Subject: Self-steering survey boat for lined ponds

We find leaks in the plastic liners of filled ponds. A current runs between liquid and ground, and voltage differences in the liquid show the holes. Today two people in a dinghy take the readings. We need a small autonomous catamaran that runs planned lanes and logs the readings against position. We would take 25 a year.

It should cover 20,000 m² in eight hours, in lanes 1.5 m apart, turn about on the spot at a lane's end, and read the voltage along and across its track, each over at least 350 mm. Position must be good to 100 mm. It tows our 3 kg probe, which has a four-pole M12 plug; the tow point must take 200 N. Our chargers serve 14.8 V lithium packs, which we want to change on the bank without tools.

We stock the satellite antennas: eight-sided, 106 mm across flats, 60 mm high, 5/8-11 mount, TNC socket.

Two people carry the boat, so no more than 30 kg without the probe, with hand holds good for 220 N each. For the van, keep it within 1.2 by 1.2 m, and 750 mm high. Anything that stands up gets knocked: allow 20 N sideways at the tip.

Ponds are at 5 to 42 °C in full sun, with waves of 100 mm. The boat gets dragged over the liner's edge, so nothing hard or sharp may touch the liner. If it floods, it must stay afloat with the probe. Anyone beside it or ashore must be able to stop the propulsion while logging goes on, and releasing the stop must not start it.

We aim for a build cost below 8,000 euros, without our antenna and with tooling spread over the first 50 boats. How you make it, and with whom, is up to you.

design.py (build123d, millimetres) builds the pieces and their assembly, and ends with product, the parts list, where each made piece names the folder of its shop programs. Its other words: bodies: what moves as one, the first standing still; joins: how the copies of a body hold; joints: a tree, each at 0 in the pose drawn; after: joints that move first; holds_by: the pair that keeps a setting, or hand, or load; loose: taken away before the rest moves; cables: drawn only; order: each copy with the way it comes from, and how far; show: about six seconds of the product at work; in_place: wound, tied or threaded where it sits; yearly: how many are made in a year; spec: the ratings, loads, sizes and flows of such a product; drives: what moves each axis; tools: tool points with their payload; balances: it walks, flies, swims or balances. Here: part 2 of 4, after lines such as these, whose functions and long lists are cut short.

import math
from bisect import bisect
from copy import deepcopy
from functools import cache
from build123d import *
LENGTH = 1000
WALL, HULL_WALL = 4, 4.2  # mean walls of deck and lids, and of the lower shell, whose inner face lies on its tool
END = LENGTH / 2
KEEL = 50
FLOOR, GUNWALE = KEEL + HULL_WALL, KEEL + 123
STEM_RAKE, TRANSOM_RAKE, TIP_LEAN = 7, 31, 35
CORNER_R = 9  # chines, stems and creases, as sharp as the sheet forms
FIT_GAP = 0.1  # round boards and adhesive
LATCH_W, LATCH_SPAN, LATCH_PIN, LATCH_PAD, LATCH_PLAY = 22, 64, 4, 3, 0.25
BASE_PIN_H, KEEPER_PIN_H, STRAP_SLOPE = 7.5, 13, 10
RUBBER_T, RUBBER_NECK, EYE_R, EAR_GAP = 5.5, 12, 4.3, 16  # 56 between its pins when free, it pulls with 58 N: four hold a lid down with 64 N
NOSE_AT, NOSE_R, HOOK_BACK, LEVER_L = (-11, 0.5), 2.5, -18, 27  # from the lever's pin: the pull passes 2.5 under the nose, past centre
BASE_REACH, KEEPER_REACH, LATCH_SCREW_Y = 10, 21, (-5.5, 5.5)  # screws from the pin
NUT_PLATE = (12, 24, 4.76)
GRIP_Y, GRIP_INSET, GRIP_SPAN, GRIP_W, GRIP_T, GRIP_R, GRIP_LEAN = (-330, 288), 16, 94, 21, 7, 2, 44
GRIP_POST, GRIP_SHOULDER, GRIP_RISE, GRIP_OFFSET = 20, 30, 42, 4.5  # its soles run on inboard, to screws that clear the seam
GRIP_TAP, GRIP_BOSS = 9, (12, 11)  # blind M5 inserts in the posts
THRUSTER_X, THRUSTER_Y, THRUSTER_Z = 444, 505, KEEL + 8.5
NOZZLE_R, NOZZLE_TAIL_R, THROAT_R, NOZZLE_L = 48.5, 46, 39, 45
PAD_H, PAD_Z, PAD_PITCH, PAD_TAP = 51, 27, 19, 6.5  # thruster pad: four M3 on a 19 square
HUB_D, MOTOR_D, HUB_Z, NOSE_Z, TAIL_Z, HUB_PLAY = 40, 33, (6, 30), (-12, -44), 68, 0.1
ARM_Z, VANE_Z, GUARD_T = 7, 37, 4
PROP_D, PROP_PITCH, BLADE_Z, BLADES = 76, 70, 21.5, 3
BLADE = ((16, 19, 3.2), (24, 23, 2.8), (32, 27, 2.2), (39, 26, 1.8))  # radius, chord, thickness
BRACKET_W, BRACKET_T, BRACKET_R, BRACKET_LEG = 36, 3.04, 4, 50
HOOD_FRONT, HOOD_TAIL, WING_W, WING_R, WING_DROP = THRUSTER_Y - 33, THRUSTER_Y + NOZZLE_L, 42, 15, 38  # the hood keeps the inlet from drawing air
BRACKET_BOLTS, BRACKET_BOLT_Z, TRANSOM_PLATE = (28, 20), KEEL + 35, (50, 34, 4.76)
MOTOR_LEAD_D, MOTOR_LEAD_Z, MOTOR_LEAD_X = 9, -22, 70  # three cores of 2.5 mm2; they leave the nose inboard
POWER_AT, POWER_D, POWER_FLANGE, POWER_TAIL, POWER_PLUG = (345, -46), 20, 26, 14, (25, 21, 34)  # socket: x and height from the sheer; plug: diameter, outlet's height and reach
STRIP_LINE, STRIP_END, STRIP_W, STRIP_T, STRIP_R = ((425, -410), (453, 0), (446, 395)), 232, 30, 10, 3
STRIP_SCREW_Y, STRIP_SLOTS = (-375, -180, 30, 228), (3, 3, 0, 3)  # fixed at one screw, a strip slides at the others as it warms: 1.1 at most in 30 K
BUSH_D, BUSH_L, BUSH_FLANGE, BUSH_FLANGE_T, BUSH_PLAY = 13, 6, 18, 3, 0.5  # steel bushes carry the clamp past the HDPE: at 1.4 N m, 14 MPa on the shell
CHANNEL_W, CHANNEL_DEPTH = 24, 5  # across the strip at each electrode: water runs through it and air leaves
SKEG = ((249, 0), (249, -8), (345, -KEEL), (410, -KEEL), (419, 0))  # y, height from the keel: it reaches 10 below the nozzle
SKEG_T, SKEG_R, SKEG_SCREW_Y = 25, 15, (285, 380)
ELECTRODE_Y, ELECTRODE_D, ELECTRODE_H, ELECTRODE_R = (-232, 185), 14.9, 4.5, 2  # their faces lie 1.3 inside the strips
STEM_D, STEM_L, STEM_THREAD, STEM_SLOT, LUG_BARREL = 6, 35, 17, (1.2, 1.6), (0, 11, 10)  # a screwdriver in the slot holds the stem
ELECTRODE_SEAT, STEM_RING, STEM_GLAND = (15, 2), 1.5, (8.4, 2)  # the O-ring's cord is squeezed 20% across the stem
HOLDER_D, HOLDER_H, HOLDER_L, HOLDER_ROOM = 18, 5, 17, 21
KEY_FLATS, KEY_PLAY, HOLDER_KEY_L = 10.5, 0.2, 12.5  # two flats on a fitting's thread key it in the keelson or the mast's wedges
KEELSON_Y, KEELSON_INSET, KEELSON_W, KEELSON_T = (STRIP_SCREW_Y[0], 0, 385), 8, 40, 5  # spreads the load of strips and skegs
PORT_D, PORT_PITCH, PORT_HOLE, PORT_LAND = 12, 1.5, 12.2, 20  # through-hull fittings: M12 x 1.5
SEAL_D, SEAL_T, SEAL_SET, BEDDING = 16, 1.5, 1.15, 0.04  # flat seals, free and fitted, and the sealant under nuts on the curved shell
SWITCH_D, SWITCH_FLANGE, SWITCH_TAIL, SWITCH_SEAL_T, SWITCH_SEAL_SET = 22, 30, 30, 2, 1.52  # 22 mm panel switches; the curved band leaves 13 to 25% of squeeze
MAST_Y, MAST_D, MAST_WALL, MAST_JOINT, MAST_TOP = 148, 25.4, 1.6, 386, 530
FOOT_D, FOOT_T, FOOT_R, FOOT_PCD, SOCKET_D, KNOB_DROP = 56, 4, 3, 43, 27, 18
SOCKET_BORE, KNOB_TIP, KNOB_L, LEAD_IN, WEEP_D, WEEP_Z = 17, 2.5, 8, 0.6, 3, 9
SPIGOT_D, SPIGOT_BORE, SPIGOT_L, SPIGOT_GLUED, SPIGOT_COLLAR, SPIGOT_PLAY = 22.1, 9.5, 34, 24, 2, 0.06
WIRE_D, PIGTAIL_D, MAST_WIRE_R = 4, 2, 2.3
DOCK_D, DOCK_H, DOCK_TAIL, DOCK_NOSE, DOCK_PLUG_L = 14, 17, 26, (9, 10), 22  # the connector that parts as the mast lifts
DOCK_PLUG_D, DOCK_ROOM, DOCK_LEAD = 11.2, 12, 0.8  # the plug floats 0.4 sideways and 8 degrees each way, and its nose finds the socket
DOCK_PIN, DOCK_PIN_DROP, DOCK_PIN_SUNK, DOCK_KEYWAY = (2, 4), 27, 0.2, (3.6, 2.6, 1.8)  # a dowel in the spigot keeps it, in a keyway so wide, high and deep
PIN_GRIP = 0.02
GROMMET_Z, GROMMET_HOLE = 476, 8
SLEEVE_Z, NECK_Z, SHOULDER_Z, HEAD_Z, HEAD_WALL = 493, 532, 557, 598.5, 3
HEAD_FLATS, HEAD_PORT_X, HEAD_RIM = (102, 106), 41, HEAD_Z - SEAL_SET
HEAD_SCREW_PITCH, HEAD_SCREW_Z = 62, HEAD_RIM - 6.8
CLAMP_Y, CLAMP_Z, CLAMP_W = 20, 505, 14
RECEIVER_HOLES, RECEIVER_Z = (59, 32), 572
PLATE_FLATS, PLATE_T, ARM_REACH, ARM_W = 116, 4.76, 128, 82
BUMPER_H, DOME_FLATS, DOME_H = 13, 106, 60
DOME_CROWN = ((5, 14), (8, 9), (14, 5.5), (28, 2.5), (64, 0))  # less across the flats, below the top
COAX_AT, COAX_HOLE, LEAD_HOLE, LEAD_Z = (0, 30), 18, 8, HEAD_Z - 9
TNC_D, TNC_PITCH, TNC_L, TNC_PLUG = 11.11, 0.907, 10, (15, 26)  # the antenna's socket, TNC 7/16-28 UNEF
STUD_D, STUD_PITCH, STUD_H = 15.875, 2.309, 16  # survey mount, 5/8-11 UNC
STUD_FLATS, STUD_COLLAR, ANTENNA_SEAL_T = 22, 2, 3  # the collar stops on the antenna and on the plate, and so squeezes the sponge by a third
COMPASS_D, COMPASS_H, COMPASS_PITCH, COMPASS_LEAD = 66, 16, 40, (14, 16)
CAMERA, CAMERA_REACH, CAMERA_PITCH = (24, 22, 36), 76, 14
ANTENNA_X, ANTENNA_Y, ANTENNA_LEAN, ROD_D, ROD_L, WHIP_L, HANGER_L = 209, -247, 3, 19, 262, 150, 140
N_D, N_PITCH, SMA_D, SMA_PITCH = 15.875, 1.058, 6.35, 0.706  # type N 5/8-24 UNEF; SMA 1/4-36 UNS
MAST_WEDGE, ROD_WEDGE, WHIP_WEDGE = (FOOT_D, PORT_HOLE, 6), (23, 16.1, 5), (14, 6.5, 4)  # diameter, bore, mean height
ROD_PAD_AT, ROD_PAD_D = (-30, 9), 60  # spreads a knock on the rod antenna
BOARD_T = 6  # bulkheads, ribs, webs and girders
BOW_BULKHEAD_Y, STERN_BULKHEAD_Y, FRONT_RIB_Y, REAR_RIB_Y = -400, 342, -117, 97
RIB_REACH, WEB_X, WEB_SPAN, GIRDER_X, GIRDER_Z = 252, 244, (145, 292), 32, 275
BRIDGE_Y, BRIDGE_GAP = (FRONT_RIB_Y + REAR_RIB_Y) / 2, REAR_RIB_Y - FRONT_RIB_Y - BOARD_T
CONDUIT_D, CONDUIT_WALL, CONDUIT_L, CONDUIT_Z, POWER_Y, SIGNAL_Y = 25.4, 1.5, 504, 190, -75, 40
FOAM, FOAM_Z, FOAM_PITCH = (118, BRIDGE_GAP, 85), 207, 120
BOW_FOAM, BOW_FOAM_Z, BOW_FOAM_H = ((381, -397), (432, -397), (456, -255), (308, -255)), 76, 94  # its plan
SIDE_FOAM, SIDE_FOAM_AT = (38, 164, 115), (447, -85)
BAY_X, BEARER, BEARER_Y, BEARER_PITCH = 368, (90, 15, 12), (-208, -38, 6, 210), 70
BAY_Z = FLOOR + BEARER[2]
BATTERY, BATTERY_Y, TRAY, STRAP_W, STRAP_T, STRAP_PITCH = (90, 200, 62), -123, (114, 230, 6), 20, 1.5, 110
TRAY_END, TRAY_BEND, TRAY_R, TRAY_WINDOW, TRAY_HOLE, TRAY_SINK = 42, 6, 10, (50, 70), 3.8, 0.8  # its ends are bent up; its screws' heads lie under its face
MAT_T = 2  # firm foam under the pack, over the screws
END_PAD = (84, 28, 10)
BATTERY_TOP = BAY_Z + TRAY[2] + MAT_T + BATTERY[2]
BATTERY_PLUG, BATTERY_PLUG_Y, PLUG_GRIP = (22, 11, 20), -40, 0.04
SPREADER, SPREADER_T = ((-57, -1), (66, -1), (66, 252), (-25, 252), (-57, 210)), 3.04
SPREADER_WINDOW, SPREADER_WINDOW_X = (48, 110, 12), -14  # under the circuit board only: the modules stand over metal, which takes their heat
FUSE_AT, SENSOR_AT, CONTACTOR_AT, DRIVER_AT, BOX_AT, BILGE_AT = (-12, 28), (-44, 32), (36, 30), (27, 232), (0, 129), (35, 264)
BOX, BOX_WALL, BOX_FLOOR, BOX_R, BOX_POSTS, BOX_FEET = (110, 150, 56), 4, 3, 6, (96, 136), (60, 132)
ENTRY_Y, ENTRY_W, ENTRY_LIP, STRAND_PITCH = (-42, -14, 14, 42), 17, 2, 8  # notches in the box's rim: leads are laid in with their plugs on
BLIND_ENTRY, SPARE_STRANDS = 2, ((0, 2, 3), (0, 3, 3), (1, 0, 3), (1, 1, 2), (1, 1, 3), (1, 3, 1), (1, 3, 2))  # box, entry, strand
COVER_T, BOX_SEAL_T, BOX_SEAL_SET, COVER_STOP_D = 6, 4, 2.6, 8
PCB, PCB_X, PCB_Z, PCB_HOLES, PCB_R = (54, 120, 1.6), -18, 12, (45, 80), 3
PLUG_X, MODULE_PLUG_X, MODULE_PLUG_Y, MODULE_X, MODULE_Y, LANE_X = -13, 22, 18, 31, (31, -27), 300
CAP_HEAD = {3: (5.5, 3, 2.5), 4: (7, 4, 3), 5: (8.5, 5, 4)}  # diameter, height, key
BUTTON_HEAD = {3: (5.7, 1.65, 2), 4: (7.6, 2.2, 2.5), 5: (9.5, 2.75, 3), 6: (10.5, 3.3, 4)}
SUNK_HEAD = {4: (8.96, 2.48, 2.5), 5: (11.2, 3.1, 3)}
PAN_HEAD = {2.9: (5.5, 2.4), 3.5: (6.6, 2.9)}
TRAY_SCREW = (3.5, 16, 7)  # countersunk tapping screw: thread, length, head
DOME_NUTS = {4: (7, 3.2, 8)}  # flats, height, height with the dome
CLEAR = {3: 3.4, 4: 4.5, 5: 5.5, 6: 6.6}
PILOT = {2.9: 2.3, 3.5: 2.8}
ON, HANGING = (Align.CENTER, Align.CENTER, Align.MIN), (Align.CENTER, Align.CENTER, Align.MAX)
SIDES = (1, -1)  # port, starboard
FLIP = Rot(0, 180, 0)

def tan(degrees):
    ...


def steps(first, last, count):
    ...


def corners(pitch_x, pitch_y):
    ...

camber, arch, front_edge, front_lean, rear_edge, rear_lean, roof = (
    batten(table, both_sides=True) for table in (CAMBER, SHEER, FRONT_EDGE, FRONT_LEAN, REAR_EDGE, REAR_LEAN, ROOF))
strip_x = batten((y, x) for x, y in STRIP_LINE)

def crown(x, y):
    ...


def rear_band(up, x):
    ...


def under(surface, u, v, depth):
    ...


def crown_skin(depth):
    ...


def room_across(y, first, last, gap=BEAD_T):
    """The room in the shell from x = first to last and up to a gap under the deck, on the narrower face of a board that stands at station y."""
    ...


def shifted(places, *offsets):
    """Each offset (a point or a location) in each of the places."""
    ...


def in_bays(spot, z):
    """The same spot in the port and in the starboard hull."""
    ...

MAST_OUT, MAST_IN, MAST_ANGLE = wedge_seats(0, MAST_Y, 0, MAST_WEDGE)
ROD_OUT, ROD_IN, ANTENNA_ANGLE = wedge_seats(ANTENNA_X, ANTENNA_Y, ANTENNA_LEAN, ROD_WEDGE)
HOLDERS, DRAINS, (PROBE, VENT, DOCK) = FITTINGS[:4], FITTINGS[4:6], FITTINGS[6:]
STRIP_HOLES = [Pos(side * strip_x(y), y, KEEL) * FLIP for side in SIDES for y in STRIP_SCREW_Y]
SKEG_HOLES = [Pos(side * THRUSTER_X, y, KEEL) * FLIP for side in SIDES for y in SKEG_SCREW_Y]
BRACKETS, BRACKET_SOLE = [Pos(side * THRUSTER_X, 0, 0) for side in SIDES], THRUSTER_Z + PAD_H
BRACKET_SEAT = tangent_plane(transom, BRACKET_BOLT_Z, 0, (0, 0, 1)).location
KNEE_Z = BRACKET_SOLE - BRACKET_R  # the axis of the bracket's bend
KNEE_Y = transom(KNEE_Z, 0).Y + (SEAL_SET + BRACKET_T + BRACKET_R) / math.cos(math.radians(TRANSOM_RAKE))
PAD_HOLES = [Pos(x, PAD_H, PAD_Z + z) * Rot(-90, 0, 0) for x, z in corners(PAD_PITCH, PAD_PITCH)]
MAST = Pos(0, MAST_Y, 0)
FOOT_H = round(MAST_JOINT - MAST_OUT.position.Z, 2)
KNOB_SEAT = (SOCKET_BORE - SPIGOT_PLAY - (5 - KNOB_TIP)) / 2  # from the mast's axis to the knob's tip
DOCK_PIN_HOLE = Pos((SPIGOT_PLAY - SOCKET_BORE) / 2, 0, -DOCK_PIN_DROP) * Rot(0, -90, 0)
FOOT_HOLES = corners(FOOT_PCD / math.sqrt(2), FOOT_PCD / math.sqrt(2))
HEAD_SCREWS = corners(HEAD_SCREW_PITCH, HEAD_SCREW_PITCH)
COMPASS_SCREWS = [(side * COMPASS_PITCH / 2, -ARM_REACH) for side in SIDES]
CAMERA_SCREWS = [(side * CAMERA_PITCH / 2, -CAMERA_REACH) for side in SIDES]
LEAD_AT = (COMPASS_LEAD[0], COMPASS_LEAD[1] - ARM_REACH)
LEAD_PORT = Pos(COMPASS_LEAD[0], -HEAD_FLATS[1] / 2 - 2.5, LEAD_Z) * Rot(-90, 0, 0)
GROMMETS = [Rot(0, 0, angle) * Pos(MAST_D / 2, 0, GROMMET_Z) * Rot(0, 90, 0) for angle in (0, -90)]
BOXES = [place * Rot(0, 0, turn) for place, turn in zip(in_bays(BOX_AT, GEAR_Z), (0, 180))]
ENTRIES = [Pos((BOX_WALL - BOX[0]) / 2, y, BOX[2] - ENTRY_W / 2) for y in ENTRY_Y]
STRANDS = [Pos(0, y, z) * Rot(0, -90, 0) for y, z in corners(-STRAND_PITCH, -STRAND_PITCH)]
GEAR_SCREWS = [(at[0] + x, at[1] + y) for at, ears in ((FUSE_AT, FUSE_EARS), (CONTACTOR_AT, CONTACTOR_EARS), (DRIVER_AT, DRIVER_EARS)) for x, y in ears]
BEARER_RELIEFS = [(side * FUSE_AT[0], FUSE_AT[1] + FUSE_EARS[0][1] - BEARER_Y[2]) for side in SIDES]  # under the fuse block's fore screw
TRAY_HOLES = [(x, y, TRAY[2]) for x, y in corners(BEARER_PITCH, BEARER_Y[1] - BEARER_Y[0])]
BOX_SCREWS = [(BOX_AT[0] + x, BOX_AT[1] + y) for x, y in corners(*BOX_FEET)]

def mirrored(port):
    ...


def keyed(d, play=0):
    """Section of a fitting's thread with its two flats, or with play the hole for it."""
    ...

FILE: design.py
@cache
def make_mast_girder():
    """Carries the mast's moment to the rear rib and the rear band."""
    x, depth, first = GIRDER_X + BOARD_T / 2, WALL + FIT_GAP, REAR_RIB_Y + BOARD_T / 2
    deck = [tuple(under(crown, x, y, depth))[1:] for y in steps(first - 10, rear_edge(x) + 10, 8)]
    band = [tuple(under(rear_band, up, x - BOARD_T, depth))[1:] for up in (0, 130)]
    with BuildPart() as girder:
        with BuildSketch() as side:
            Polygon((first, band[0][1]), *band, (first, band[1][1]), align=None)
            with BuildLine():
                Spline(deck)
                Polyline(deck[-1], (deck[-1][0], END), (deck[0][0], END), deck[0])
            make_face(mode=Mode.SUBTRACT)
            Rectangle(LENGTH, 2 * GIRDER_Z, mode=Mode.SUBTRACT)
            with Locations(side.vertices().sort_by(Axis.X)[-2]):  # clears the crease
                Circle(CORNER_R, mode=Mode.SUBTRACT)
        extrude(amount=BOARD_T / 2, both=True)
    return girder.part


def arch_rib(y):
    room = room_across(y, -RIB_REACH, RIB_REACH)
    with BuildPart() as rib:
        with BuildSketch():
            add(room)
            with Locations([(x, (crown(x, y).Z + roof(x)) / 2) for x in steps(-1.5 * FOAM_PITCH, 1.5 * FOAM_PITCH, 3)]):
                Circle(45, mode=Mode.SUBTRACT)
        extrude(amount=BOARD_T / 2, both=True)
    return rib.part


def make_front_rib():
    return arch_rib(FRONT_RIB_Y)


def make_rear_rib():
    return arch_rib(REAR_RIB_Y)


@cache
def make_bridge_web():
    with BuildPart() as web:
        with BuildSketch():
            with Locations((BRIDGE_Y, sum(WEB_SPAN) / 2)):
                Rectangle(BRIDGE_GAP, WEB_SPAN[1] - WEB_SPAN[0])
            with Locations((POWER_Y, CONDUIT_Z), (SIGNAL_Y, CONDUIT_Z)):
                Circle(CONDUIT_D / 2 + 0.1, mode=Mode.SUBTRACT)
            with Locations((BRIDGE_Y, FOAM_Z + FOAM[2] / 2)):
                SlotOverall(160, 50, mode=Mode.SUBTRACT)
        extrude(amount=BOARD_T / 2, both=True)
    return web.part


@cache
def make_conduit():
    with BuildPart() as conduit:
        Cylinder(CONDUIT_D / 2, CONDUIT_L)
        Hole(CONDUIT_D / 2 - CONDUIT_WALL)
    return conduit.part


@cache
def make_buoyancy_block():
    with BuildPart() as block:
        Box(*FOAM)
    return block.part


@cache
def make_bow_block():
    with BuildPart() as block:
        with BuildSketch():
            Polygon(*BOW_FOAM, align=None)
        extrude(amount=BOW_FOAM_H / 2, both=True)
    return block.part


@cache
def make_side_block():
    with BuildPart() as block:
        Box(*SIDE_FOAM)
    return block.part


@cache
def make_port_rubbing_strip():
    with BuildPart() as strip:
        with BuildSketch():
            SlotArc(Edge.make_spline([(strip_x(y), y) for y in steps(STRIP_LINE[0][1], STRIP_END, 2)]), STRIP_W)
        extrude(amount=-STRIP_T)
        with Locations([(strip_x(y), y, -STRIP_T) for y in ELECTRODE_Y]):
            Box(2 * STRIP_W, CHANNEL_W, CHANNEL_DEPTH, align=ON, mode=Mode.SUBTRACT)
        fillet(strip.edges().group_by(Axis.Z)[0], STRIP_R)
        with Locations([(strip_x(y), y) for y in ELECTRODE_Y]):
            Hole(HOLDER_ROOM / 2)
        for d, top in ((BUSH_D + BUSH_PLAY, 0), (BUSH_FLANGE + BUSH_PLAY, -BUSH_L)):
            with BuildSketch(Plane.XY.offset(top)):
                for y, travel in zip(STRIP_SCREW_Y, STRIP_SLOTS):
                    with Locations((strip_x(y), y)):
                        SlotCenterToCenter(travel, d, rotation=90) if travel else Circle(d / 2)
            extrude(amount=-STRIP_T, mode=Mode.SUBTRACT)
    return strip.part


def make_starboard_rubbing_strip():
    return mirrored(make_port_rubbing_strip())


def skeg_outline():
    with BuildSketch(Plane.YZ) as side:
        Polygon(*SKEG, align=None)
        fillet(side.vertices().group_by(Axis.Y)[0], SKEG_R)
        fillet(side.vertices().sort_by_distance((*SKEG[1], 0))[0], 2 * STRIP_R)
    return side.sketch


@cache
def make_skeg():
    """Carries the stern ashore, and sweeps the liner's folds under the nozzle."""
    side = skeg_outline()
    with BuildPart() as skeg:
        extrude(side, SKEG_T / 2, both=True)
        fillet([edge for edge in skeg.edges().filter_by(Plane.YZ) if (edge @ 0.5).Z < 0], STRIP_R)
        with Locations([Pos(0, y, -KEEL) * FLIP for y in SKEG_SCREW_Y]):
            CounterBoreHole((BUSH_D + BUSH_PLAY) / 2, (BUSH_FLANGE + BUSH_PLAY) / 2, KEEL - BUSH_L)
    return skeg.part


@cache
def make_keel_bush():
    """Its screw draws it hard against the shell, and its flange keeps the strip or skeg."""
    with BuildPart() as bush:
        Cylinder(BUSH_D / 2, BUSH_L, align=ON)
        with Locations((0, 0, BUSH_L + BUSH_FLANGE_T)):
            Cylinder(BUSH_FLANGE / 2, BUSH_FLANGE_T, align=HANGING)
            chamfer([bush.edges().sort_by(Axis.Z)[k] for k in (0, -1)], LEAD_IN / 2)
            CounterSinkHole(CLEAR[5] / 2, SUNK_HEAD[5][0] / 2, counter_sink_angle=90)
    return bush.part


# ---------------------------------------------------------------- latches and grips

@cache
def make_latch_base():
    with BuildPart() as base:
        with BuildSketch():
            with Locations((BASE_REACH / 2, 0)):
                RectangleRounded(BASE_REACH + 11, LATCH_W, 2)
        extrude(amount=LATCH_PAD)
        with BuildSketch(Plane.XZ):
            Rectangle(2 * EYE_R, BASE_PIN_H, align=(Align.CENTER, Align.MIN))
            with Locations((0, BASE_PIN_H)):
                Circle(EYE_R)
                Circle((LATCH_PIN - PLUG_GRIP) / 2, mode=Mode.SUBTRACT)
        extrude(amount=LATCH_W / 2, both=True)
        with Locations((0, 0, LATCH_PAD)):
            Box(10, EAR_GAP, 10, align=ON, mode=Mode.SUBTRACT)
        with Locations([(BASE_REACH, y, LATCH_PAD) for y in LATCH_SCREW_Y]):
            CounterSinkHole(CLEAR[4] / 2, SUNK_HEAD[4][0] / 2, counter_sink_angle=90)
    return base.part


@cache
def make_latch_keeper():
    """A pad on the lid with a spine and two hooks, under whose lips the lever's noses bear."""
    back, front, top = HOOK_BACK, KEEPER_REACH + 5.5, KEEPER_PIN_H + 6
    with BuildPart() as keeper:
        with BuildSketch(Plane.XZ) as hooks:
            Polygon((back, -0.6), (NOSE_AT[0], -0.4), (NOSE_AT[0], 2), (NOSE_AT[0] + 1, top), (back + 1, top), align=None)
            fillet(hooks.vertices().group_by(Axis.Y)[-1], 2)
            with Locations(Pos(NOSE_AT[0], KEEPER_PIN_H + NOSE_AT[1]) * Rot(0, 0, STRAP_SLOPE) * Pos(-NOSE_R - LATCH_PLAY, NOSE_R + 0.05)):
                RectangleRounded(20, 20, NOSE_R, align=(Align.MIN, Align.MAX), mode=Mode.SUBTRACT)
            with Locations((0, KEEPER_PIN_H)):
                Circle(Vector(NOSE_AT).length + NOSE_R - 0.1, mode=Mode.SUBTRACT)
        extrude(amount=LATCH_W / 2, both=True)
        with Locations((0, 0, LATCH_PAD)):
            Box(2 * front, RUBBER_NECK + 1.5, top, align=ON, mode=Mode.SUBTRACT)
        with BuildSketch(Plane.XZ):
            Polygon((back + 1, 0), (6, 0), (6, LATCH_PAD), (-4, 5.5), (back + 1, 5.5), align=None)
        extrude(amount=RUBBER_NECK / 2, both=True)
        with BuildSketch():
            with Locations((front / 2, 0)):
                RectangleRounded(front, LATCH_W + 2, 2)
        extrude(amount=LATCH_PAD)
        with Locations([(KEEPER_REACH, y, LATCH_PAD) for y in LATCH_SCREW_Y]):
            CounterSinkHole(CLEAR[4] / 2, SUNK_HEAD[4][0] / 2, counter_sink_angle=90)
    return keeper.part


@cache
def make_latch_strap():
    """Rubber link with a closed eye on each pin, drawn as stretched."""
    with BuildPart() as strap:
        with BuildSketch(Plane.XZ):
            Rectangle(LATCH_SPAN, RUBBER_T, align=(Align.MIN, Align.CENTER))
            with Locations((0, 0), (LATCH_SPAN, 0)):
                Circle(EYE_R)
                Circle(LATCH_PIN / 2 + 0.05, mode=Mode.SUBTRACT)
        extrude(amount=LATCH_W / 2, both=True)
        for x, length, left in ((0, 11, EAR_GAP - 2 * LATCH_PLAY), (LATCH_SPAN, 10 - 2 * HOOK_BACK, RUBBER_NECK)):
            with Locations([(x, way * LATCH_W / 2, 0) for way in SIDES]):
                Box(length, LATCH_W - left, 10, mode=Mode.SUBTRACT)
    return strap.part


@cache
def make_latch_lever():
    """Turns on its noses to stretch the strap; past centre, the pull keeps its heels on the keeper."""
    heel, roof_z = LATCH_PAD - KEEPER_PIN_H, EYE_R + 0.3
    back = ((LEVER_L, 1), (LEVER_L, 4.5), (LEVER_L - 4, 4.5), (LEVER_L - 9, 3), (6, roof_z + 2), (0, roof_z + 2))
    with BuildPart() as lever:
        with BuildSketch(Plane.XZ):
            Polygon((-7, -2), (0, -5), (9, heel), (15, heel), *back, (-5, 5), (-7, 2.5), align=None)
            SlotCenterPoint(Vector(NOSE_AT) / 2, NOSE_AT, 2 * NOSE_R)
        extrude(amount=LATCH_W / 2 - 0.5, both=True)
        with BuildSketch(Plane.XZ):
            Polygon((HOOK_BACK, heel), (LEVER_L, heel), back[0], (LEVER_L - 9, 0.5), (5, roof_z), (0, roof_z), (0, 8), (HOOK_BACK, 8), align=None)
        extrude(amount=RUBBER_NECK / 2 + LATCH_PLAY, both=True, mode=Mode.SUBTRACT)
        Cylinder(LATCH_PIN / 2, EAR_GAP, rotation=(90, 0, 0))
    return lever.part


@cache
def make_latch_nut_plate():
    with BuildPart() as plate:
        with BuildSketch():
            RectangleRounded(*NUT_PLATE[:2], 2)
            with Locations([(0, y) for y in LATCH_SCREW_Y]):
                Circle(4 / 2, mode=Mode.SUBTRACT)
        extrude(amount=NUT_PLATE[2])
    return plate.part


@cache
def make_grip():
    """A rigid bridge on two posts, which leans out over the gunwale and is screwed on from under the deck."""
    inner, outer = (GRIP_SPAN - GRIP_POST) / 2, (GRIP_SPAN + GRIP_POST) / 2
    side = Plane(Pos(0, GRIP_OFFSET) * Plane.XZ.rotated((-GRIP_LEAN, 0, 0)).location)
    with BuildPart() as grip:
        with BuildSketch(side) as bridge:
            with BuildLine():
                for way in SIDES:
                    Polyline((way * outer, GRIP_SHOULDER), (way * outer, -GRIP_W), (way * inner, -GRIP_W), (way * inner, GRIP_SHOULDER))
                for half, rise in ((outer, GRIP_RISE), (inner, GRIP_RISE - GRIP_T)):
                    ThreePointArc((-half, GRIP_SHOULDER), (0, rise), (half, GRIP_SHOULDER))
            make_face()
            fillet(bridge.vertices().group_by(Axis.Y)[-1], GRIP_T)
        extrude(amount=GRIP_W / 2, both=True)
        fillet(grip.edges().filter_by(side), GRIP_R)
        split(bisect_by=Plane.XY)
        with GridLocations(GRIP_SPAN, 0, 2, 1):
            Cylinder(GRIP_BOSS[0] / 2, GRIP_BOSS[1], align=ON)
            Cylinder(5 / 2, GRIP_TAP, align=ON, mode=Mode.SUBTRACT)
    return grip.part


# ---------------------------------------------------------------- thruster

def ogive(radius, foot, tip):
    with BuildSketch(Plane.XZ) as half:
        with BuildLine():
            Polyline((0, tip), (0, foot), (radius, foot))
            Spline((radius, foot), (0.72 * radius, foot + 0.6 * (tip - foot)), (0, tip), tangents=((0, tip - foot), (-1, 0)))
        make_face()
    return half.sketch


@cache
def make_thruster():
    """The unit's fixed part: nozzle with its pad, motor pod on four arms, tail cone and guards."""
    rim, front = HUB_D / 2, NOSE_Z[0]
    cones = ogive(rim, *NOSE_Z), ogive(rim, HUB_Z[1], TAIL_Z)
    with BuildPart() as arm:
        for radius, z, chord in ((rim - 2, -1.2, 13), (NOZZLE_R - 4, ARM_Z + 0.5, 8.5)):
            with BuildSketch(Plane.YZ.offset(radius)):
                with Locations((0, z)):
                    Ellipse(2, chord / 2)
        loft()
    with BuildPart() as spoke:
        with BuildSketch(Plane.XZ):
            Polygon((rim - 1, front + 0.2), (33, front + 1), (47, -3), (47, 2), (44.5, 2), (44.5, -1.5), (32.5, front + GUARD_T + 0.6), (rim - 1, front + GUARD_T), align=None)
        extrude(amount=1, both=True)
    with BuildPart() as thruster:
        with BuildSketch(Plane.XZ):
            with BuildLine():
                ThreePointArc((43.5, 1), (46.5, 0.1), (NOZZLE_R, 3))
                Polyline((NOZZLE_R, 3), (NOZZLE_R, 15), (NOZZLE_TAIL_R, 21), (NOZZLE_TAIL_R, NOZZLE_L - 3))
                RadiusArc((NOZZLE_TAIL_R, NOZZLE_L - 3), (NOZZLE_TAIL_R - 3, NOZZLE_L), -3)
                TangentArc((THROAT_R, 35), (NOZZLE_TAIL_R - 3, NOZZLE_L), tangent=(0, 1))
                Line((THROAT_R, 35), (THROAT_R, 12))
                TangentArc((THROAT_R, 12), (43.5, 1), tangent=(0, -1))
            make_face()
            Polygon((0, front), (rim, front), (rim, HUB_Z[0]), (MOTOR_D / 2, HUB_Z[0]), (MOTOR_D / 2, HUB_Z[1]), (0, HUB_Z[1]), align=None)
            with Locations((33, front + 2.8)):
                SlotOverall(5, 2, rotation=90)
            with Locations(((rim + THROAT_R) / 2, VANE_Z)):
                RectangleRounded(2, 12, 0.5)
        revolve(axis=Axis.Z)
        for cone in cones:
            revolve(cone, Axis.Z)
        with PolarLocations(0, 4, 45):
            add(arm.part)
        with PolarLocations(0, 20):
            add(spoke.part)
        with BuildSketch(Plane.XZ):
            with Locations((0, VANE_Z)):
                Ellipse(1.8, 4.6)
        extrude(amount=NOZZLE_TAIL_R - 3, both=True)
        with BuildSketch(Plane.XZ.offset(-PAD_H)):
            with Locations((0, PAD_Z)):
                RectangleRounded(PAD_PITCH + 10, PAD_PITCH + 10, 4.5)
        extrude(amount=9)
        with Locations(PAD_HOLES):
            Hole(3 / 2, PAD_TAP)
    return thruster.part


@cache
def make_port_propeller():
    """The unit's moving part: the propeller on the motor's outer rotor."""
    with BuildPart() as blade:
        for radius, chord, thickness in BLADE:
            with BuildSketch(Plane.YZ.offset(radius)):
                with Locations((0, BLADE_Z)):
                    Ellipse(chord / 2, thickness / 2, rotation=math.degrees(math.atan(PROP_PITCH / (math.tau * radius))))
        loft()
        Cylinder(PROP_D / 2, NOZZLE_L, rotation=(0, 0, 180), align=ON, mode=Mode.INTERSECT)
    with BuildPart() as propeller:
        with Locations((0, 0, sum(HUB_Z) / 2)):
            Cylinder(HUB_D / 2, HUB_Z[1] - HUB_Z[0] - 2 * HUB_PLAY, rotation=(0, 0, 60))
        with PolarLocations(0, BLADES):
            add(blade.part)
        Hole(MOTOR_D / 2 + HUB_PLAY)
    return propeller.part


def make_starboard_propeller():
    return mirrored(make_port_propeller())


def bent_strip(angle, length):
    """Section of the bracket's sheet as it bends down about the origin and runs on straight."""
    with BuildSketch() as section:
        with BuildLine():
            bends = [CenterArc((0, 0), radius, 90, -angle) for radius in (BRACKET_R, BRACKET_R + BRACKET_T)]
            ends = [bend @ 1 + (bend % 1) * length for bend in bends]
            Polyline(bends[0] @ 1, *ends, bends[1] @ 1)
            Line(bends[0] @ 0, bends[1] @ 0)
        make_face()
    return section.sketch


@cache
def make_thruster_bracket():
    """A leg on the transom, and a hood with two wings over the thruster."""
    leg, wing = bent_strip(90 - TRANSOM_RAKE, BRACKET_LEG), bent_strip(WING_DROP, WING_W)
    with BuildPart() as bracket:
        with BuildSketch(Plane.XZ.offset(-HOOD_TAIL)):
            with Locations((BRACKET_W / 2, KNEE_Z)):
                add(wing)
        extrude(amount=HOOD_TAIL - HOOD_FRONT)
        fillet([edge for edge in bracket.edges() if abs(edge.length - BRACKET_T) < 0.01 and (edge @ 0.5).X > BRACKET_W], WING_R)
        mirror(about=Plane.YZ)
        with Locations((0, (KNEE_Y + HOOD_TAIL) / 2, BRACKET_SOLE)):
            Box(BRACKET_W, HOOD_TAIL - KNEE_Y, BRACKET_T, align=ON)
        with BuildSketch(Plane((0, KNEE_Y, KNEE_Z), x_dir=(0, -1, 0), z_dir=(-1, 0, 0))):
            add(leg)
        extrude(amount=BRACKET_W / 2, both=True)
        with Locations([(x, THRUSTER_Y + PAD_Z + y, BRACKET_SOLE) for x, y in corners(PAD_PITCH, PAD_PITCH)]):
            Hole(CLEAR[3] / 2)
        with Locations(shifted([BRACKET_SEAT], *corners(*BRACKET_BOLTS))):
            Hole(CLEAR[5] / 2)
    return bracket.part


def transom_pad(length, width, thickness, hole):
    with BuildPart() as pad:
        with BuildSketch():
            RectangleRounded(length, width, 4)
            with GridLocations(*BRACKET_BOLTS, 2, 2):
                Circle(hole / 2, mode=Mode.SUBTRACT)
        extrude(amount=thickness)
    return pad.part


@cache
def make_bracket_gasket():
    return transom_pad(BRACKET_LEG - 6, BRACKET_W, SEAL_T, CLEAR[5])


@cache
def make_transom_plate():
    """Bonded inside and tapped, so that the bracket is screwed on from outside."""
    return transom_pad(*TRANSOM_PLATE, 5)


@cache
def make_thruster_plug():
    d, height, reach = POWER_PLUG
    with BuildPart() as plug:
        Cylinder(d / 2, 12, align=ON)
        Cylinder(d / 2 - 2, height + 10, rotation=(0, 0, 180), align=ON)
        fillet(plug.edges().sort_by(Axis.Z)[-1], 2)
        with Locations((0, 0, height)):
            Cylinder(MOTOR_LEAD_D / 2 + 3, reach, rotation=(0, 90, 0), align=ON)
        Cylinder(POWER_D / 2, 10, align=ON, mode=Mode.SUBTRACT)
    return plug.part


# ---------------------------------------------------------------- electrodes and hull fittings

@cache
def make_electrode():
    with BuildPart() as electrode:
        Cylinder(ELECTRODE_D / 2, ELECTRODE_H, align=ON)
        fillet(electrode.edges().sort_by(Axis.Z)[-1], ELECTRODE_R)
        Cylinder(STEM_D / 2, STEM_L, align=HANGING)
        chamfer(electrode.edges().sort_by(Axis.Z)[0], 0.7)
        with Locations((0, 0, -STEM_L)):
            Box(2 * STEM_D, *STEM_SLOT, align=ON, mode=Mode.SUBTRACT)
    return electrode.part


@cache
def make_electrode_holder():
    with BuildPart() as holder:
        Cylinder(HOLDER_D / 2, HOLDER_H, align=ON)
        Cylinder(PORT_D / 2, HOLDER_L, align=HANGING)
        chamfer([holder.edges().sort_by(Axis.Z)[k] for k in (0, -1)], 1)
        with Locations((0, 0, HOLDER_H)):
            CounterBoreHole(STEM_D / 2 + 0.05, ELECTRODE_SEAT[0] / 2, ELECTRODE_SEAT[1])
        with Locations((0, 0, HOLDER_H - ELECTRODE_SEAT[1])):
            CounterSinkHole(STEM_GLAND[0] / 2, STEM_GLAND[0] / 2 + LEAD_IN / 2, STEM_GLAND[1], counter_sink_angle=90)
        with Locations([(0, way * (KEY_FLATS + PORT_D) / 2, -HOLDER_L) for way in SIDES]):
            Box(PORT_D, PORT_D, HOLDER_KEY_L, align=ON, mode=Mode.SUBTRACT)
    return holder.part


@cache
def make_stem_ring():
    with BuildPart() as ring:
        Torus((STEM_D + STEM_RING) / 2, STEM_RING / 2)
    return ring.part


@cache
def make_electrode_lug():
    x, y, height = LUG_BARREL
    with BuildPart() as lug:
        with BuildSketch():
            Circle(5.5)
            SlotCenterPoint((x / 2, y / 2), (0, 0), 5)
            Circle(3.2, mode=Mode.SUBTRACT)
        extrude(amount=1)
        with Locations((x, y)):
            Cylinder(2.25, height, align=ON)
    return lug.part


@cache
def make_fitting(thread_d, thread_l, flats, hex_h, cap_d=0, cap_h=0):
    """A bought plug, vent or panel socket: thread below z = 0, hexagon and cap above."""
    with BuildPart() as fitting:
        with BuildSketch():
            RegularPolygon(flats / 2, 6, major_radius=False)
        extrude(amount=hex_h)
        Cylinder(thread_d / 2, thread_l, align=HANGING)
        if cap_d:
            Cylinder(cap_d / 2, hex_h + cap_h, align=ON)
            fillet(fitting.edges().sort_by(Axis.Z)[-1], cap_d / 10)
    return fitting.part


@cache
def make_entry_grommet(blind=False):
    """Slit to each hole, so that it opens round finished leads; its groove rides on the notch, and the cover presses it shut."""
    with BuildPart() as grommet:
        with Locations((0, 0, ENTRY_W / 2)):
            Box(BOX_WALL, ENTRY_W + 0.4, ENTRY_W + 0.2, align=HANGING)
            with GridLocations(2 * BOX_WALL, 0, 2, 1):
                Box(BOX_WALL, ENTRY_W + 2 * ENTRY_LIP, ENTRY_W + ENTRY_LIP, align=HANGING)
        if not blind:
            with Locations(STRANDS):
                Hole(WIRE_D / 2)
    return grommet.part


@cache
def make_gland_blank():
    with BuildPart() as pin:
        Cylinder((WIRE_D + PLUG_GRIP) / 2, 14)
    return pin.part


def panel_switch(head, radius):
    """A threaded barrel and a flange, under a head of that profile, whose last corner is rounded."""
    with BuildPart() as switch:
        with BuildSketch(Plane.XZ) as half:
            Polygon((0, -SWITCH_TAIL), (SWITCH_D / 2, -SWITCH_TAIL), (SWITCH_D / 2, 0), (SWITCH_FLANGE / 2, 0), (SWITCH_FLANGE / 2, 5), *head, align=None)
            fillet(half.vertices().sort_by_distance((*head[-2], 0))[0], radius)
        revolve(axis=Axis.Z)
    return switch.part


def make_stop_button():
    return panel_switch(((9, 5), (9, 13), (17, 13), (17, 23), (0, 24)), 6)


def make_main_switch():
    """Its button lies inside a collar, against knocks."""
    return panel_switch(((13, 10), (10.5, 10), (10.5, 5), (10, 5), (10, 8), (0, 8)), 1)


def make_tow_eye():
    with BuildPart() as eye:
        Cylinder(6 / 2, 16, align=HANGING)
        Cylinder(6, 5, align=ON)
        with Locations((0, 0, 14)):
            Torus(10, 2.8, rotation=(90, 0, 0))
    return eye.part


# ---------------------------------------------------------------- mast and antennas

def wedge(sizes, angle, holes=(), key=None):
    d, bore, height = sizes
    with BuildPart() as pad:
        Cylinder(d / 2, 2 * height, align=ON)
        split(bisect_by=Plane((0, 0, height), z_dir=(tan(angle), 0, 1)), keep=Keep.BOTTOM)
        if key:
            extrude(key, 2 * height, mode=Mode.SUBTRACT)
        else:
            Hole(bore / 2)
        for spot in holes:
            with Locations(spot):
                Hole(CLEAR[4] / 2)
    return pad.part


@cache
def make_mast_wedge():
    """The foot's screws clock it, and its hole clocks the mast's socket."""
    return wedge(MAST_WEDGE, MAST_ANGLE, FOOT_HOLES, keyed(PORT_HOLE, KEY_PLAY))


def make_rod_wedge():
    return wedge(ROD_WEDGE, ANTENNA_ANGLE)


def make_rod_pad():
    under_deck = ROD_IN.inverse() * Solid.extrude(crown_skin(WALL + BEDDING), (0, 0, -END))
    with BuildPart() as pad:
        with BuildSketch():
            SlotCenterPoint(Vector(ROD_PAD_AT) / 2, (0, 0), ROD_WEDGE[0] + 1)
            with Locations(ROD_PAD_AT):
                Circle(ROD_PAD_D / 2)
            Circle(ROD_WEDGE[1] / 2, mode=Mode.SUBTRACT)
        extrude(amount=ROD_PAD_D / 2)
        add(under_deck, mode=Mode.INTERSECT)
    return pad.part

def dock_nose(play):
    """Section of the mast connector's nose, with the flat that keys it."""
    with BuildSketch() as nose:
        Circle(DOCK_NOSE[0] / 2 + play)
        with Locations((DOCK_NOSE[0] / 2 + play, 0)):
            Rectangle(2, DOCK_NOSE[0], mode=Mode.SUBTRACT)
    return nose.sketch


def make_mast_socket():
    """Seals the deck with the mast off; its flange is the pilot for the mast's foot."""
    mouth, tail = Pos(0, 0, DOCK_H) * dock_nose(0.02), keyed(PORT_D)
    with BuildPart() as socket:
        extrude(tail, -DOCK_TAIL)
        Cylinder(SOCKET_BORE / 2 - 0.05, 3, align=ON)
        Cylinder(DOCK_D / 2, DOCK_H, align=ON)
        extrude(mouth, -DOCK_NOSE[1], mode=Mode.SUBTRACT)
        chamfer(socket.edges().group_by(Axis.Z)[-1], LEAD_IN)
    return socket.part


def make_mast_plug():
    nose = dock_nose(0)
    with BuildPart() as plug:
        Cylinder(DOCK_PLUG_D / 2, DOCK_PLUG_L, align=ON)
        extrude(nose, -DOCK_NOSE[1])
        chamfer(plug.edges().group_by(Axis.Z)[0], DOCK_LEAD)
        with Locations((-DOCK_PLUG_D / 2, 0, SPIGOT_L - DOCK_PIN_DROP)):
            Box(2 * DOCK_KEYWAY[2], *DOCK_KEYWAY[:2], mode=Mode.SUBTRACT)
    return plug.part


@cache
def make_whip_wedge():
    return wedge(WHIP_WEDGE, ANTENNA_ANGLE)


def make_mast_foot():
    with BuildPart() as foot:
        with BuildSketch(Plane.XZ) as half:
            bore, socket, flange = SOCKET_BORE / 2, SOCKET_D / 2, FOOT_D / 2
            Polygon((bore, 0), (flange, 0), (flange, FOOT_T - 1), (flange - 1, FOOT_T), (socket, FOOT_T), (socket, FOOT_H - LEAD_IN),
                    (socket - LEAD_IN, FOOT_H), (bore + LEAD_IN, FOOT_H), (bore, FOOT_H - LEAD_IN), align=None)
            fillet(half.vertices().sort_by_distance((socket, FOOT_T, 0))[0], FOOT_R)
        revolve(axis=Axis.Z)
        with Locations(FOOT_HOLES):
            Hole(CLEAR[4] / 2)
        with Locations((0, 0, FOOT_H - KNOB_DROP)):
            Cylinder(5 / 2, SOCKET_D, rotation=(0, 90, 0), align=ON, mode=Mode.SUBTRACT)
        with Locations((0, 0, WEEP_Z)):
            Cylinder(WEEP_D / 2, SOCKET_D, rotation=(0, 90, 0), align=ON, mode=Mode.SUBTRACT)
    return foot.part


def make_mast_spigot():
    """Bonded into the tube; the knob's cone point clamps it in a countersink, which also clocks the mast."""
    with BuildPart() as spigot:
        Cylinder((SOCKET_BORE - SPIGOT_PLAY) / 2, SPIGOT_L, align=HANGING)
        Cylinder(MAST_D / 2, SPIGOT_COLLAR, align=ON)
        Cylinder(SPIGOT_D / 2, SPIGOT_COLLAR + SPIGOT_GLUED, align=ON)
        chamfer([spigot.edges().sort_by(Axis.Z)[k] for k in (0, -1)], LEAD_IN)
        with Locations(Pos(0, 0, -SPIGOT_L) * FLIP):
            CounterBoreHole(SPIGOT_BORE / 2, DOCK_ROOM / 2, DOCK_PLUG_L)
        with Locations(DOCK_PIN_HOLE):
            Hole((DOCK_PIN[0] - PIN_GRIP) / 2, DOCK_PIN[1])
        with Locations(Pos(KNOB_SEAT, 0, -KNOB_DROP) * Rot(0, 90, 0)):
            Cylinder(KNOB_TIP / 2, KNOB_L, mode=Mode.SUBTRACT)
            Cone(KNOB_TIP / 2, KNOB_TIP / 2 + 2, 2, align=ON, mode=Mode.SUBTRACT)
    return spigot.part


def make_mast_tube():
    with BuildPart() as tube:
        with Locations((0, 0, MAST_TOP)):
            Cylinder(MAST_D / 2, MAST_TOP - MAST_JOINT - SPIGOT_COLLAR, align=HANGING)
            Hole(MAST_D / 2 - MAST_WALL)
        with Locations(GROMMETS):
            Hole(GROMMET_HOLE / 2, 5)
    return tube.part


def make_mast_knob():
    with BuildPart() as knob:
        Cylinder(5 / 2, KNOB_L, align=HANGING)
        chamfer(knob.edges().sort_by(Axis.Z)[0], (5 - KNOB_TIP) / 2)
        Cylinder(4, 10, align=ON)
        with Locations((0, 0, 10)):
            Cylinder(7.5, 10, align=ON)
            with PolarLocations(8.2, 10):
                Cylinder(1.5, 10, align=ON, mode=Mode.SUBTRACT)
    return knob.part


@cache
def make_grommet():
    with BuildPart() as grommet:
        with BuildSketch(Plane.XZ):
            bore, waist = WIRE_D / 2, GROMMET_HOLE / 2
            Polygon((bore, -4), (waist + 0.3, -4), (waist + 0.6, -2.6), (waist, -2.4), (waist, 0), (waist + 2, 0), (waist + 1, 2), (bore, 2), align=None)
        revolve(axis=Axis.Z)
    return grommet.part


def octagon(flats, z=0, radius=10):
    """A square with its corners cut and rounded: the plan of the positioning antenna."""
    with BuildSketch(Plane.XY.offset(z)) as plan:
        Rectangle(flats, flats)
        chamfer(plan.vertices(), 0.27 * flats)
        fillet(plan.vertices(), radius)
    return plan.sketch


def head_body(wall):
    """The mast head's outside, or with a wall the room in it."""
    plans = [octagon(HEAD_FLATS[0] - 2 * wall, SHOULDER_Z + wall), octagon(HEAD_FLATS[1] - 2 * wall, HEAD_RIM)]
    with BuildPart() as body:
        loft(plans)
        for z, width, length in ((NECK_Z, 44, 56), (SHOULDER_Z, 56, 80)):
            with BuildSketch(Plane.XY.offset(z + wall)):
                RectangleRounded(width - 2 * wall, length - 2 * wall, 18 - wall)
        loft()
    return body.part


def make_mast_head():
    outside, room = head_body(0), head_body(HEAD_WALL)
    with BuildPart() as head:
        add(outside)
        with Locations((0, 0, HEAD_RIM)):
            with PolarLocations(HEAD_FLATS[1] / 2 - 1, 4):
                with GridLocations(0, 14, 1, 3):
                    Box(6, 3, 22, align=HANGING)
        with Locations(LEAD_PORT):
            Cylinder(LEAD_HOLE / 2 + 2, 2 * HEAD_WALL, align=ON)
            Cylinder(LEAD_HOLE / 2, 3 * HEAD_WALL, align=ON, mode=Mode.SUBTRACT)
        add(room, mode=Mode.SUBTRACT)
        with Locations([Pos(x, y, SHOULDER_Z) * FLIP for x, y in HEAD_SCREWS]):
            Cylinder(5.5, HEAD_RIM - SHOULDER_Z, align=HANGING)
            CounterBoreHole(CLEAR[3] / 2, 3.25, HEAD_SCREW_Z - SHOULDER_Z)
        with Locations([(x, y, RECEIVER_Z) for x, y in corners(*RECEIVER_HOLES)]):
            Cylinder(3.5, RECEIVER_Z - SHOULDER_Z - 1, align=HANGING)
            Hole(PILOT[2.9] / 2, 9)
        with Locations((0, 0, SLEEVE_Z)):
            Cylinder(MAST_D / 2 + 4.5, NECK_Z - SLEEVE_Z, align=ON)
        with Locations((0, CLAMP_Y - 1, CLAMP_Z)):
            Box(CLAMP_W, 13, 14)
        with Locations((0, 0, MAST_TOP)):
            Cylinder(MAST_D / 2 + 0.05, MAST_TOP - SLEEVE_Z, align=HANGING, mode=Mode.SUBTRACT)
        with Locations((0, 0, SLEEVE_Z)):
            Cone(MAST_D / 2 + 1, MAST_D / 2 - 1, 2, align=ON, mode=Mode.SUBTRACT)
        with Locations((0, CLAMP_Y, SLEEVE_Z)):
            Box(2, 20, MAST_TOP - SLEEVE_Z - 4, align=ON, mode=Mode.SUBTRACT)
        with Locations((0, CLAMP_Y, CLAMP_Z)):
            Cylinder(CLEAR[4] / 2, CLAMP_W, rotation=(0, 90, 0), mode=Mode.SUBTRACT)
        for x, d in ((HEAD_PORT_X, 8.2), (-HEAD_PORT_X, WHIP_WEDGE[1])):
            with Locations((x, 0, SHOULDER_Z)):
                Cylinder(d / 2, 2 * HEAD_WALL, mode=Mode.SUBTRACT)
    return head.part


def make_head_plate():
    plan = octagon(PLATE_FLATS)
    with BuildPart() as plate:
        with BuildSketch():
            add(plan)
            SlotCenterPoint((0, -ARM_REACH / 2), (0, 0), ARM_W)
            Circle(CLEAR[6] / 2, mode=Mode.SUBTRACT)
            with Locations(COMPASS_SCREWS + CAMERA_SCREWS):
                Circle(CLEAR[3] / 2, mode=Mode.SUBTRACT)
            with Locations(HEAD_SCREWS):
                Circle(3 / 2, mode=Mode.SUBTRACT)
            for spot, d in ((LEAD_AT, LEAD_HOLE), (COAX_AT, COAX_HOLE)):
                with Locations(spot):
                    Circle(d / 2, mode=Mode.SUBTRACT)
        extrude(amount=PLATE_T)
    return plate.part


def head_seal(thickness):
    plan = octagon(HEAD_FLATS[1])
    with BuildPart() as gasket:
        with BuildSketch():
            add(plan)
            Circle(COAX_AT[1] + COAX_HOLE / 2, mode=Mode.SUBTRACT)
            with Locations(HEAD_SCREWS):
                Circle(CLEAR[3] / 2, mode=Mode.SUBTRACT)
        extrude(amount=thickness)
    return gasket.part


def make_head_gasket():
    return head_seal(SEAL_T)


def make_antenna_gasket():
    return head_seal(ANTENNA_SEAL_T)


def make_antenna_bumper():
    plans, room = [octagon(PLATE_FLATS - 1), octagon(PLATE_FLATS - 4, BUMPER_H)], octagon(DOME_FLATS + 0.6)
    with BuildPart() as bumper:
        loft(plans)
        extrude(room, BUMPER_H, mode=Mode.SUBTRACT)
    return bumper.part


def make_positioning_antenna():
    plans = [octagon(DOME_FLATS), octagon(DOME_FLATS, BUMPER_H), *(octagon(DOME_FLATS - less, DOME_H - drop) for less, drop in DOME_CROWN)]
    with BuildPart() as dome:
        loft(plans, ruled=True)
        Cylinder(STUD_D / 2, STUD_H + 4, align=ON, mode=Mode.SUBTRACT)
        with Locations(COAX_AT):
            Cylinder(TNC_D / 2, TNC_L, align=HANGING)
    return dome.part


def make_antenna_plug():
    d, length = TNC_PLUG
    with BuildPart() as plug:
        Cylinder(d / 2, length / 2, align=ON)
        Cylinder(d / 4, length, align=ON)
        Cylinder(TNC_D / 2, TNC_L - 2, align=ON, mode=Mode.SUBTRACT)
    return plug.part


def make_antenna_stud():
    """Run home in the antenna by its collar; the screw from below then draws the collar onto the plate, wherever the antenna points."""
    with BuildPart() as stud:
        with BuildSketch():
            RegularPolygon(STUD_FLATS / 2, 6, major_radius=False)
        extrude(amount=-STUD_COLLAR)
        Cylinder(STUD_D / 2, STUD_H, align=ON)
        chamfer(stud.edges().sort_by(Axis.Z)[-1], 1)
        Hole(6 / 2)
    return stud.part


def make_rtk_receiver():
    with BuildPart() as receiver:
        with BuildSketch():
            RectangleRounded(RECEIVER_HOLES[0] + 8, RECEIVER_HOLES[1] + 10, 3)
            with GridLocations(*RECEIVER_HOLES, 2, 2):
                Circle(1.6, mode=Mode.SUBTRACT)
        extrude(amount=PCB[2])
        Box(40, 30, 8, align=ON)
    return receiver.part


def make_compass():
    with BuildPart() as compass:
        Cylinder(COMPASS_D / 2, COMPASS_H, align=ON)
        fillet(compass.edges().sort_by(Axis.Z)[-1], 7)
        with GridLocations(COMPASS_PITCH, 0, 2, 1):
            Cylinder(3 / 2, 7, align=ON, mode=Mode.SUBTRACT)
    return compass.part


def make_camera():
    with BuildPart() as camera:
        Box(*CAMERA, align=HANGING)
        fillet(camera.edges().filter_by(Axis.Y).group_by(Axis.Z)[0], 5)
        with Locations(Pos(0, -CAMERA[1] / 2, 10 - CAMERA[2]) * Rot(90, 0, 0)):
            Cylinder(6, 8, align=ON)
            with Locations((0, 0, 8)):
                Cylinder(8, 7, align=ON)
        with GridLocations(CAMERA_PITCH, 0, 2, 1):
            Hole(3 / 2, 7)
    return camera.part


def make_rod_antenna():
    rod = ROD_D / 2
    with BuildPart() as antenna:
        with BuildSketch(Plane.XZ):
            Polygon((N_D / 2, 0), (rod + 0.5, 0), (rod + 0.5, 13), (rod - 1.5, 14), (rod - 1.5, 17), (rod + 0.3, 18), (rod + 0.3, 27), (rod, 27),
                    (rod, ROD_L - 14), (rod + 0.8, ROD_L - 14), (rod + 0.8, ROD_L - 1), (rod, ROD_L), (0, ROD_L), (0, 11), (N_D / 2, 11), align=None)
        revolve(axis=Axis.Z)
    return antenna.part


def make_whip(length):
    with BuildPart() as whip:
        with BuildSketch(Plane.XZ):
            Polygon((SMA_D / 2, 0), (4.8, 0), (4.8, 12), (4.2, 13), (4.2, 35), (2.8, length - 1), (1.8, length), (0, length), (0, 8), (SMA_D / 2, 8), align=None)
        revolve(axis=Axis.Z)
    return whip.part


# ---------------------------------------------------------------- equipment bays

@cache
def make_bearer():
    with BuildPart() as bearer:
        Box(*BEARER)
        with GridLocations(BEARER_PITCH, 0, 2, 1):
            Hole(PILOT[3.5] / 2)
        with Locations(BEARER_RELIEFS):
            Hole(CLEAR[4] / 2)
    return bearer.part


def tray_openings():
    """A window, and four slots for the straps."""
    with BuildSketch() as openings:
        RectangleRounded(*TRAY_WINDOW, TRAY_R)
        with GridLocations(BATTERY[0] + TRAY[2], STRAP_PITCH, 2, 2):
            RectangleRounded(TRAY[2], STRAP_W + 4, 1.5)
    return openings.sketch


@cache
def make_battery_tray():
    width, length, sheet = TRAY
    openings = tray_openings()
    with BuildPart() as tray:
        with BuildSketch(Plane.YZ):
            with Locations((0, TRAY_END)):
                RectangleRounded(length, 2 * TRAY_END, TRAY_BEND + sheet)
                RectangleRounded(length - 2 * sheet, 2 * (TRAY_END - sheet), TRAY_BEND, mode=Mode.SUBTRACT)
        extrude(amount=width / 2, both=True)
        split(bisect_by=Plane.XY.offset(TRAY_END), keep=Keep.BOTTOM)
        fillet(tray.edges().filter_by(Axis.Y).group_by(Axis.Z)[-1], TRAY_R)
        extrude(openings, sheet, mode=Mode.SUBTRACT)
        with Locations(TRAY_HOLES):
            CounterSinkHole(TRAY_HOLE / 2, TRAY_SCREW[2] / 2 + TRAY_SINK, counter_sink_angle=90)
    return tray.part


@cache
def make_battery_pad():
    with BuildPart() as pad:
        with BuildSketch():
            RectangleRounded(*END_PAD[:2], 3)
        extrude(amount=END_PAD[2])
    return pad.part


@cache
def make_battery_mat():
    with BuildPart() as mat:
        with BuildSketch():
            RectangleRounded(*BATTERY[:2], 6)
        extrude(amount=MAT_T)
    return mat.part


@cache
def make_battery():
    with BuildPart() as battery:
        Box(*BATTERY, align=ON)
        fillet(battery.edges().filter_by(Axis.Z), 6)
        with Locations((0, BATTERY_PLUG_Y - BATTERY_Y, BATTERY[2])):
            Box(BATTERY_PLUG[0] - PLUG_GRIP, BATTERY_PLUG[1] - PLUG_GRIP, BATTERY_PLUG[2], mode=Mode.SUBTRACT)
    return battery.part


@cache
def make_battery_strap():
    with BuildPart() as strap:
        with BuildSketch(Plane.XZ):
            RectangleRounded(BATTERY[0] + 2 * STRAP_T, BATTERY_TOP - BAY_Z + 2 * STRAP_T, STRAP_T)
            Rectangle(BATTERY[0], BATTERY_TOP - BAY_Z, mode=Mode.SUBTRACT)
        extrude(amount=STRAP_W / 2, both=True)
    return strap.part


@cache
def make_heat_spreader():
    """Carries the switchgear and the box, and takes the heat of the motor controller and the modules."""
    with BuildPart() as plate:
        with BuildSketch() as plan:
            Polygon(*SPREADER, align=None)
            fillet(plan.vertices(), 6)
            with Locations((BOX_AT[0] + SPREADER_WINDOW_X, BOX_AT[1])):
                RectangleRounded(*SPREADER_WINDOW, mode=Mode.SUBTRACT)
            with Locations([(way * BEARER_PITCH / 2, y) for way in SIDES for y in BEARER_Y[2:]]):
                Circle(2, mode=Mode.SUBTRACT)
            with Locations(GEAR_SCREWS + BOX_SCREWS):
                Circle(3 / 2, mode=Mode.SUBTRACT)
        extrude(amount=SPREADER_T / 2, both=True)
    return plate.part


@cache
def make_module(size, ears=()):
    """The case of a bought electric unit."""
    with BuildPart() as module:
        Box(*size, align=ON)
        fillet(module.edges().filter_by(Axis.Z), 2)
        chamfer(module.edges().group_by(Axis.Z)[-1], 1)
        if ears:
            with BuildSketch():
                SlotCenterPoint((0, 0), ears[0], 9)
                with Locations(*ears):
                    Circle(CLEAR[3] / 2, mode=Mode.SUBTRACT)
            extrude(amount=BOX_FLOOR)
    return module.part


def box_rim():
    """Plan of the box's wall with its four corner posts."""
    with BuildSketch() as room:
        Rectangle(BOX[0] - 2 * BOX_WALL, BOX[1] - 2 * BOX_WALL)
        with GridLocations(*BOX[:2], 2, 2):
            RectangleRounded(28, 28, 5, mode=Mode.SUBTRACT)
    with BuildSketch() as rim:
        RectangleRounded(*BOX[:2], BOX_R)
        add(room.sketch, mode=Mode.SUBTRACT)
    return rim.sketch


@cache
def make_electronics_box():
    rim = box_rim()
    with BuildPart() as box:
        with BuildSketch():
            RectangleRounded(*BOX[:2], BOX_R)
            with GridLocations(*BOX_FEET, 2, 2):
                Circle(CLEAR[3] / 2, mode=Mode.SUBTRACT)
        extrude(amount=BOX_FLOOR)
        extrude(rim, BOX[2])
        with Locations([(x, y, BOX[2] + BOX_SEAL_SET) for x, y in corners(*BOX_POSTS)]):
            Cylinder(COVER_STOP_D / 2, BOX_SEAL_SET, align=HANGING)
            Hole(2, 7)
        with Locations([(PCB_X + x, y, PCB_Z) for x, y in corners(*PCB_HOLES)]):
            Cylinder(3.6, PCB_Z - BOX_FLOOR, align=HANGING)
            Hole(PILOT[2.9] / 2, PCB_Z - BOX_FLOOR)
        with Locations(ENTRIES):
            Box(BOX_WALL, ENTRY_W, ENTRY_W, mode=Mode.SUBTRACT)
    return box.part


@cache
def make_box_gasket():
    rim = box_rim()
    with BuildPart() as gasket:
        extrude(rim, BOX_SEAL_T)
        with GridLocations(*BOX_POSTS, 2, 2):
            Hole(COVER_STOP_D / 2 + 0.1)
    return gasket.part


@cache
def make_box_cover():
    with BuildPart() as cover:
        with BuildSketch():
            RectangleRounded(*BOX[:2], BOX_R)
            with GridLocations(*BOX_POSTS, 2, 2):
                Circle(CLEAR[3] / 2, mode=Mode.SUBTRACT)
        extrude(amount=COVER_T)
    return cover.part


def bare_board():
    with BuildPart() as board:
        with BuildSketch():
            RectangleRounded(*PCB[:2], PCB_R)
            with GridLocations(*PCB_HOLES, 2, 2):
                Circle(1.6, mode=Mode.SUBTRACT)
        extrude(amount=PCB[2])
    return board.part


def make_control_board():
    return bare_board()


def make_measuring_board():
    return bare_board()


# ---------------------------------------------------------------- standard parts

@cache
def make_screw(kind, d, length):
    """Hexagon-socket screws: "cap", "button" or "sunk"."""
    head, height, key = {"cap": CAP_HEAD, "button": BUTTON_HEAD, "sunk": SUNK_HEAD}[kind][d]
    r, rim = d / 2, head / 2
    outline = {"cap": [(r, 0), (rim, 0), (rim, 0.9 * height), (rim - 0.1 * height, height)],
               "button": [(r, 0), (rim, 0), (rim, 0.15 * height), (0.9 * rim, 0.42 * height), (0.68 * rim, 0.78 * height), (0.46 * rim, height)],
               "sunk": [(r, -height), (rim, 0)]}[kind]
    top = outline[-1][1]
    with BuildPart() as screw:
        with BuildSketch(Plane.XZ):
            Polygon((0, -length), (0.77 * r, -length), (r, 0.12 * d - length), *outline, (0, top), align=None)
        revolve(axis=Axis.Z)
        with BuildSketch(Plane.XY.offset(top)):
            RegularPolygon(key / 2, 6, major_radius=False)
        extrude(amount=-0.55 * height, mode=Mode.SUBTRACT)
    return screw.part


@cache
def make_tapping_screw(d, length):
    r, rim, height = d / 2, PAN_HEAD[d][0] / 2, PAN_HEAD[d][1]
    with BuildPart() as screw:
        with BuildSketch(Plane.XZ):
            Polygon((0, -length), (0.2 * r, -length), (r, 0.8 * d - length), (r, 0), (rim, 0), (rim, 0.58 * height), (0.65 * rim, height), (0, height), align=None)
        revolve(axis=Axis.Z)
        with BuildSketch(Plane.XY.offset(height)):
            Rectangle(d, 0.6)
            Rectangle(0.6, d)
        extrude(amount=-1, mode=Mode.SUBTRACT)
    return screw.part


@cache
def make_tray_screw():
    d, length, head = TRAY_SCREW
    with BuildPart() as screw:
        with BuildSketch(Plane.XZ):
            Polygon((0, -length), (0.1 * d, -length), (d / 2, 0.8 * d - length), (d / 2, (d - head) / 2), (head / 2, 0), (0, 0), align=None)
        revolve(axis=Axis.Z)
        with BuildSketch():
            Rectangle(d, 0.6)
            Rectangle(0.6, d)
        extrude(amount=-1, mode=Mode.SUBTRACT)
    return screw.part


@cache
def make_nut(d, flats, height, over_insert=0):
    with BuildPart() as nut:
        with BuildSketch():
            RegularPolygon(flats / 2, 6, major_radius=False)
        extrude(amount=height)
        if over_insert:
            Cylinder(0.46 * flats, over_insert, align=ON)
        Hole(d / 2)
    return nut.part


@cache
def make_dome_nut(d):
    flats, height, over_dome = DOME_NUTS[d]
    with BuildPart() as nut:
        with BuildSketch():
            RegularPolygon(flats / 2, 6, major_radius=False)
        extrude(amount=height)
        Cylinder(0.475 * flats, over_dome, align=ON)
        fillet(nut.edges().sort_by(Axis.Z)[-1], 0.45 * flats)
        Cylinder(d / 2, 1.2 * d, align=ON, mode=Mode.SUBTRACT)
    return nut.part


@cache
def make_dowel(d, length):
    with BuildPart() as pin:
        Cylinder(d / 2, length, align=ON)
        chamfer(pin.edges().filter_by(GeomType.CIRCLE), min(0.3, d / 10))
    return pin.part


@cache
def make_ring(bore, outside, height):
    with BuildPart() as ring:
        Cylinder(outside / 2, height, align=ON)
        Hole(bore / 2)
    return ring.part


def make_sealing_washer():
    return make_ring(PORT_D, SEAL_D, SEAL_T)


@cache
def make_insert():
    with BuildPart() as insert:
        Cylinder(2, 4, align=HANGING)
        Hole(3 / 2)
    return insert.part


# ---------------------------------------------------------------- where the copies lie

HERE = Location()
BRACKET_SEATS = shifted(BRACKETS, BRACKET_SEAT)
BEARERS = [place for y in BEARER_Y for place in in_bays((0, y), FLOOR + BEARER[2] / 2)]
BEARER_HOLES = [(way * BEARER_PITCH / 2, 0, BEARER[2] / 2) for way in SIDES]
TRAYS, SPIGOT = in_bays((0, BATTERY_Y), BAY_Z), MAST_OUT * Pos(0, 0, FOOT_H)
STEM_SEATS = shifted(HOLDERS, FLIP * Pos(0, 0, HOLDER_L))
STRIP_SEATS = shifted(STRIP_HOLES + SKEG_HOLES, FLIP * Pos(0, 0, HULL_WALL + KEELSON_T))
SQUEEZED = Pos(0, 0, (SEAL_SET - SEAL_T) / 2)  # every seal is drawn at its free size, centred in its gap
BOARDS = shifted(BOXES, (PCB_X, 0, PCB_Z))
MODULES = shifted(BOXES, *((MODULE_X, y, BOX_FLOOR) for y in MODULE_Y))
COVERS = shifted(BOXES, (0, 0, BOX[2] + BOX_SEAL_SET))
OPEN_ENTRIES = [(box, entry) for box in (0, 1) for entry in range(len(ENTRIES)) if (box, entry) != (1, BLIND_ENTRY)]
DATA_PORT, HANGER_PORT = (MAST * Pos(side * HEAD_PORT_X, 0, SHOULDER_Z) * FLIP for side in SIDES)
AT = {
    "Bow bulkhead": [Pos(0, BOW_BULKHEAD_Y, 0) * Rot(90, turn, 0) for turn in (0, 180)],
    "Stern bulkhead": [Pos(0, STERN_BULKHEAD_Y, 0) * Rot(90, turn, 0) for turn in (0, 180)],
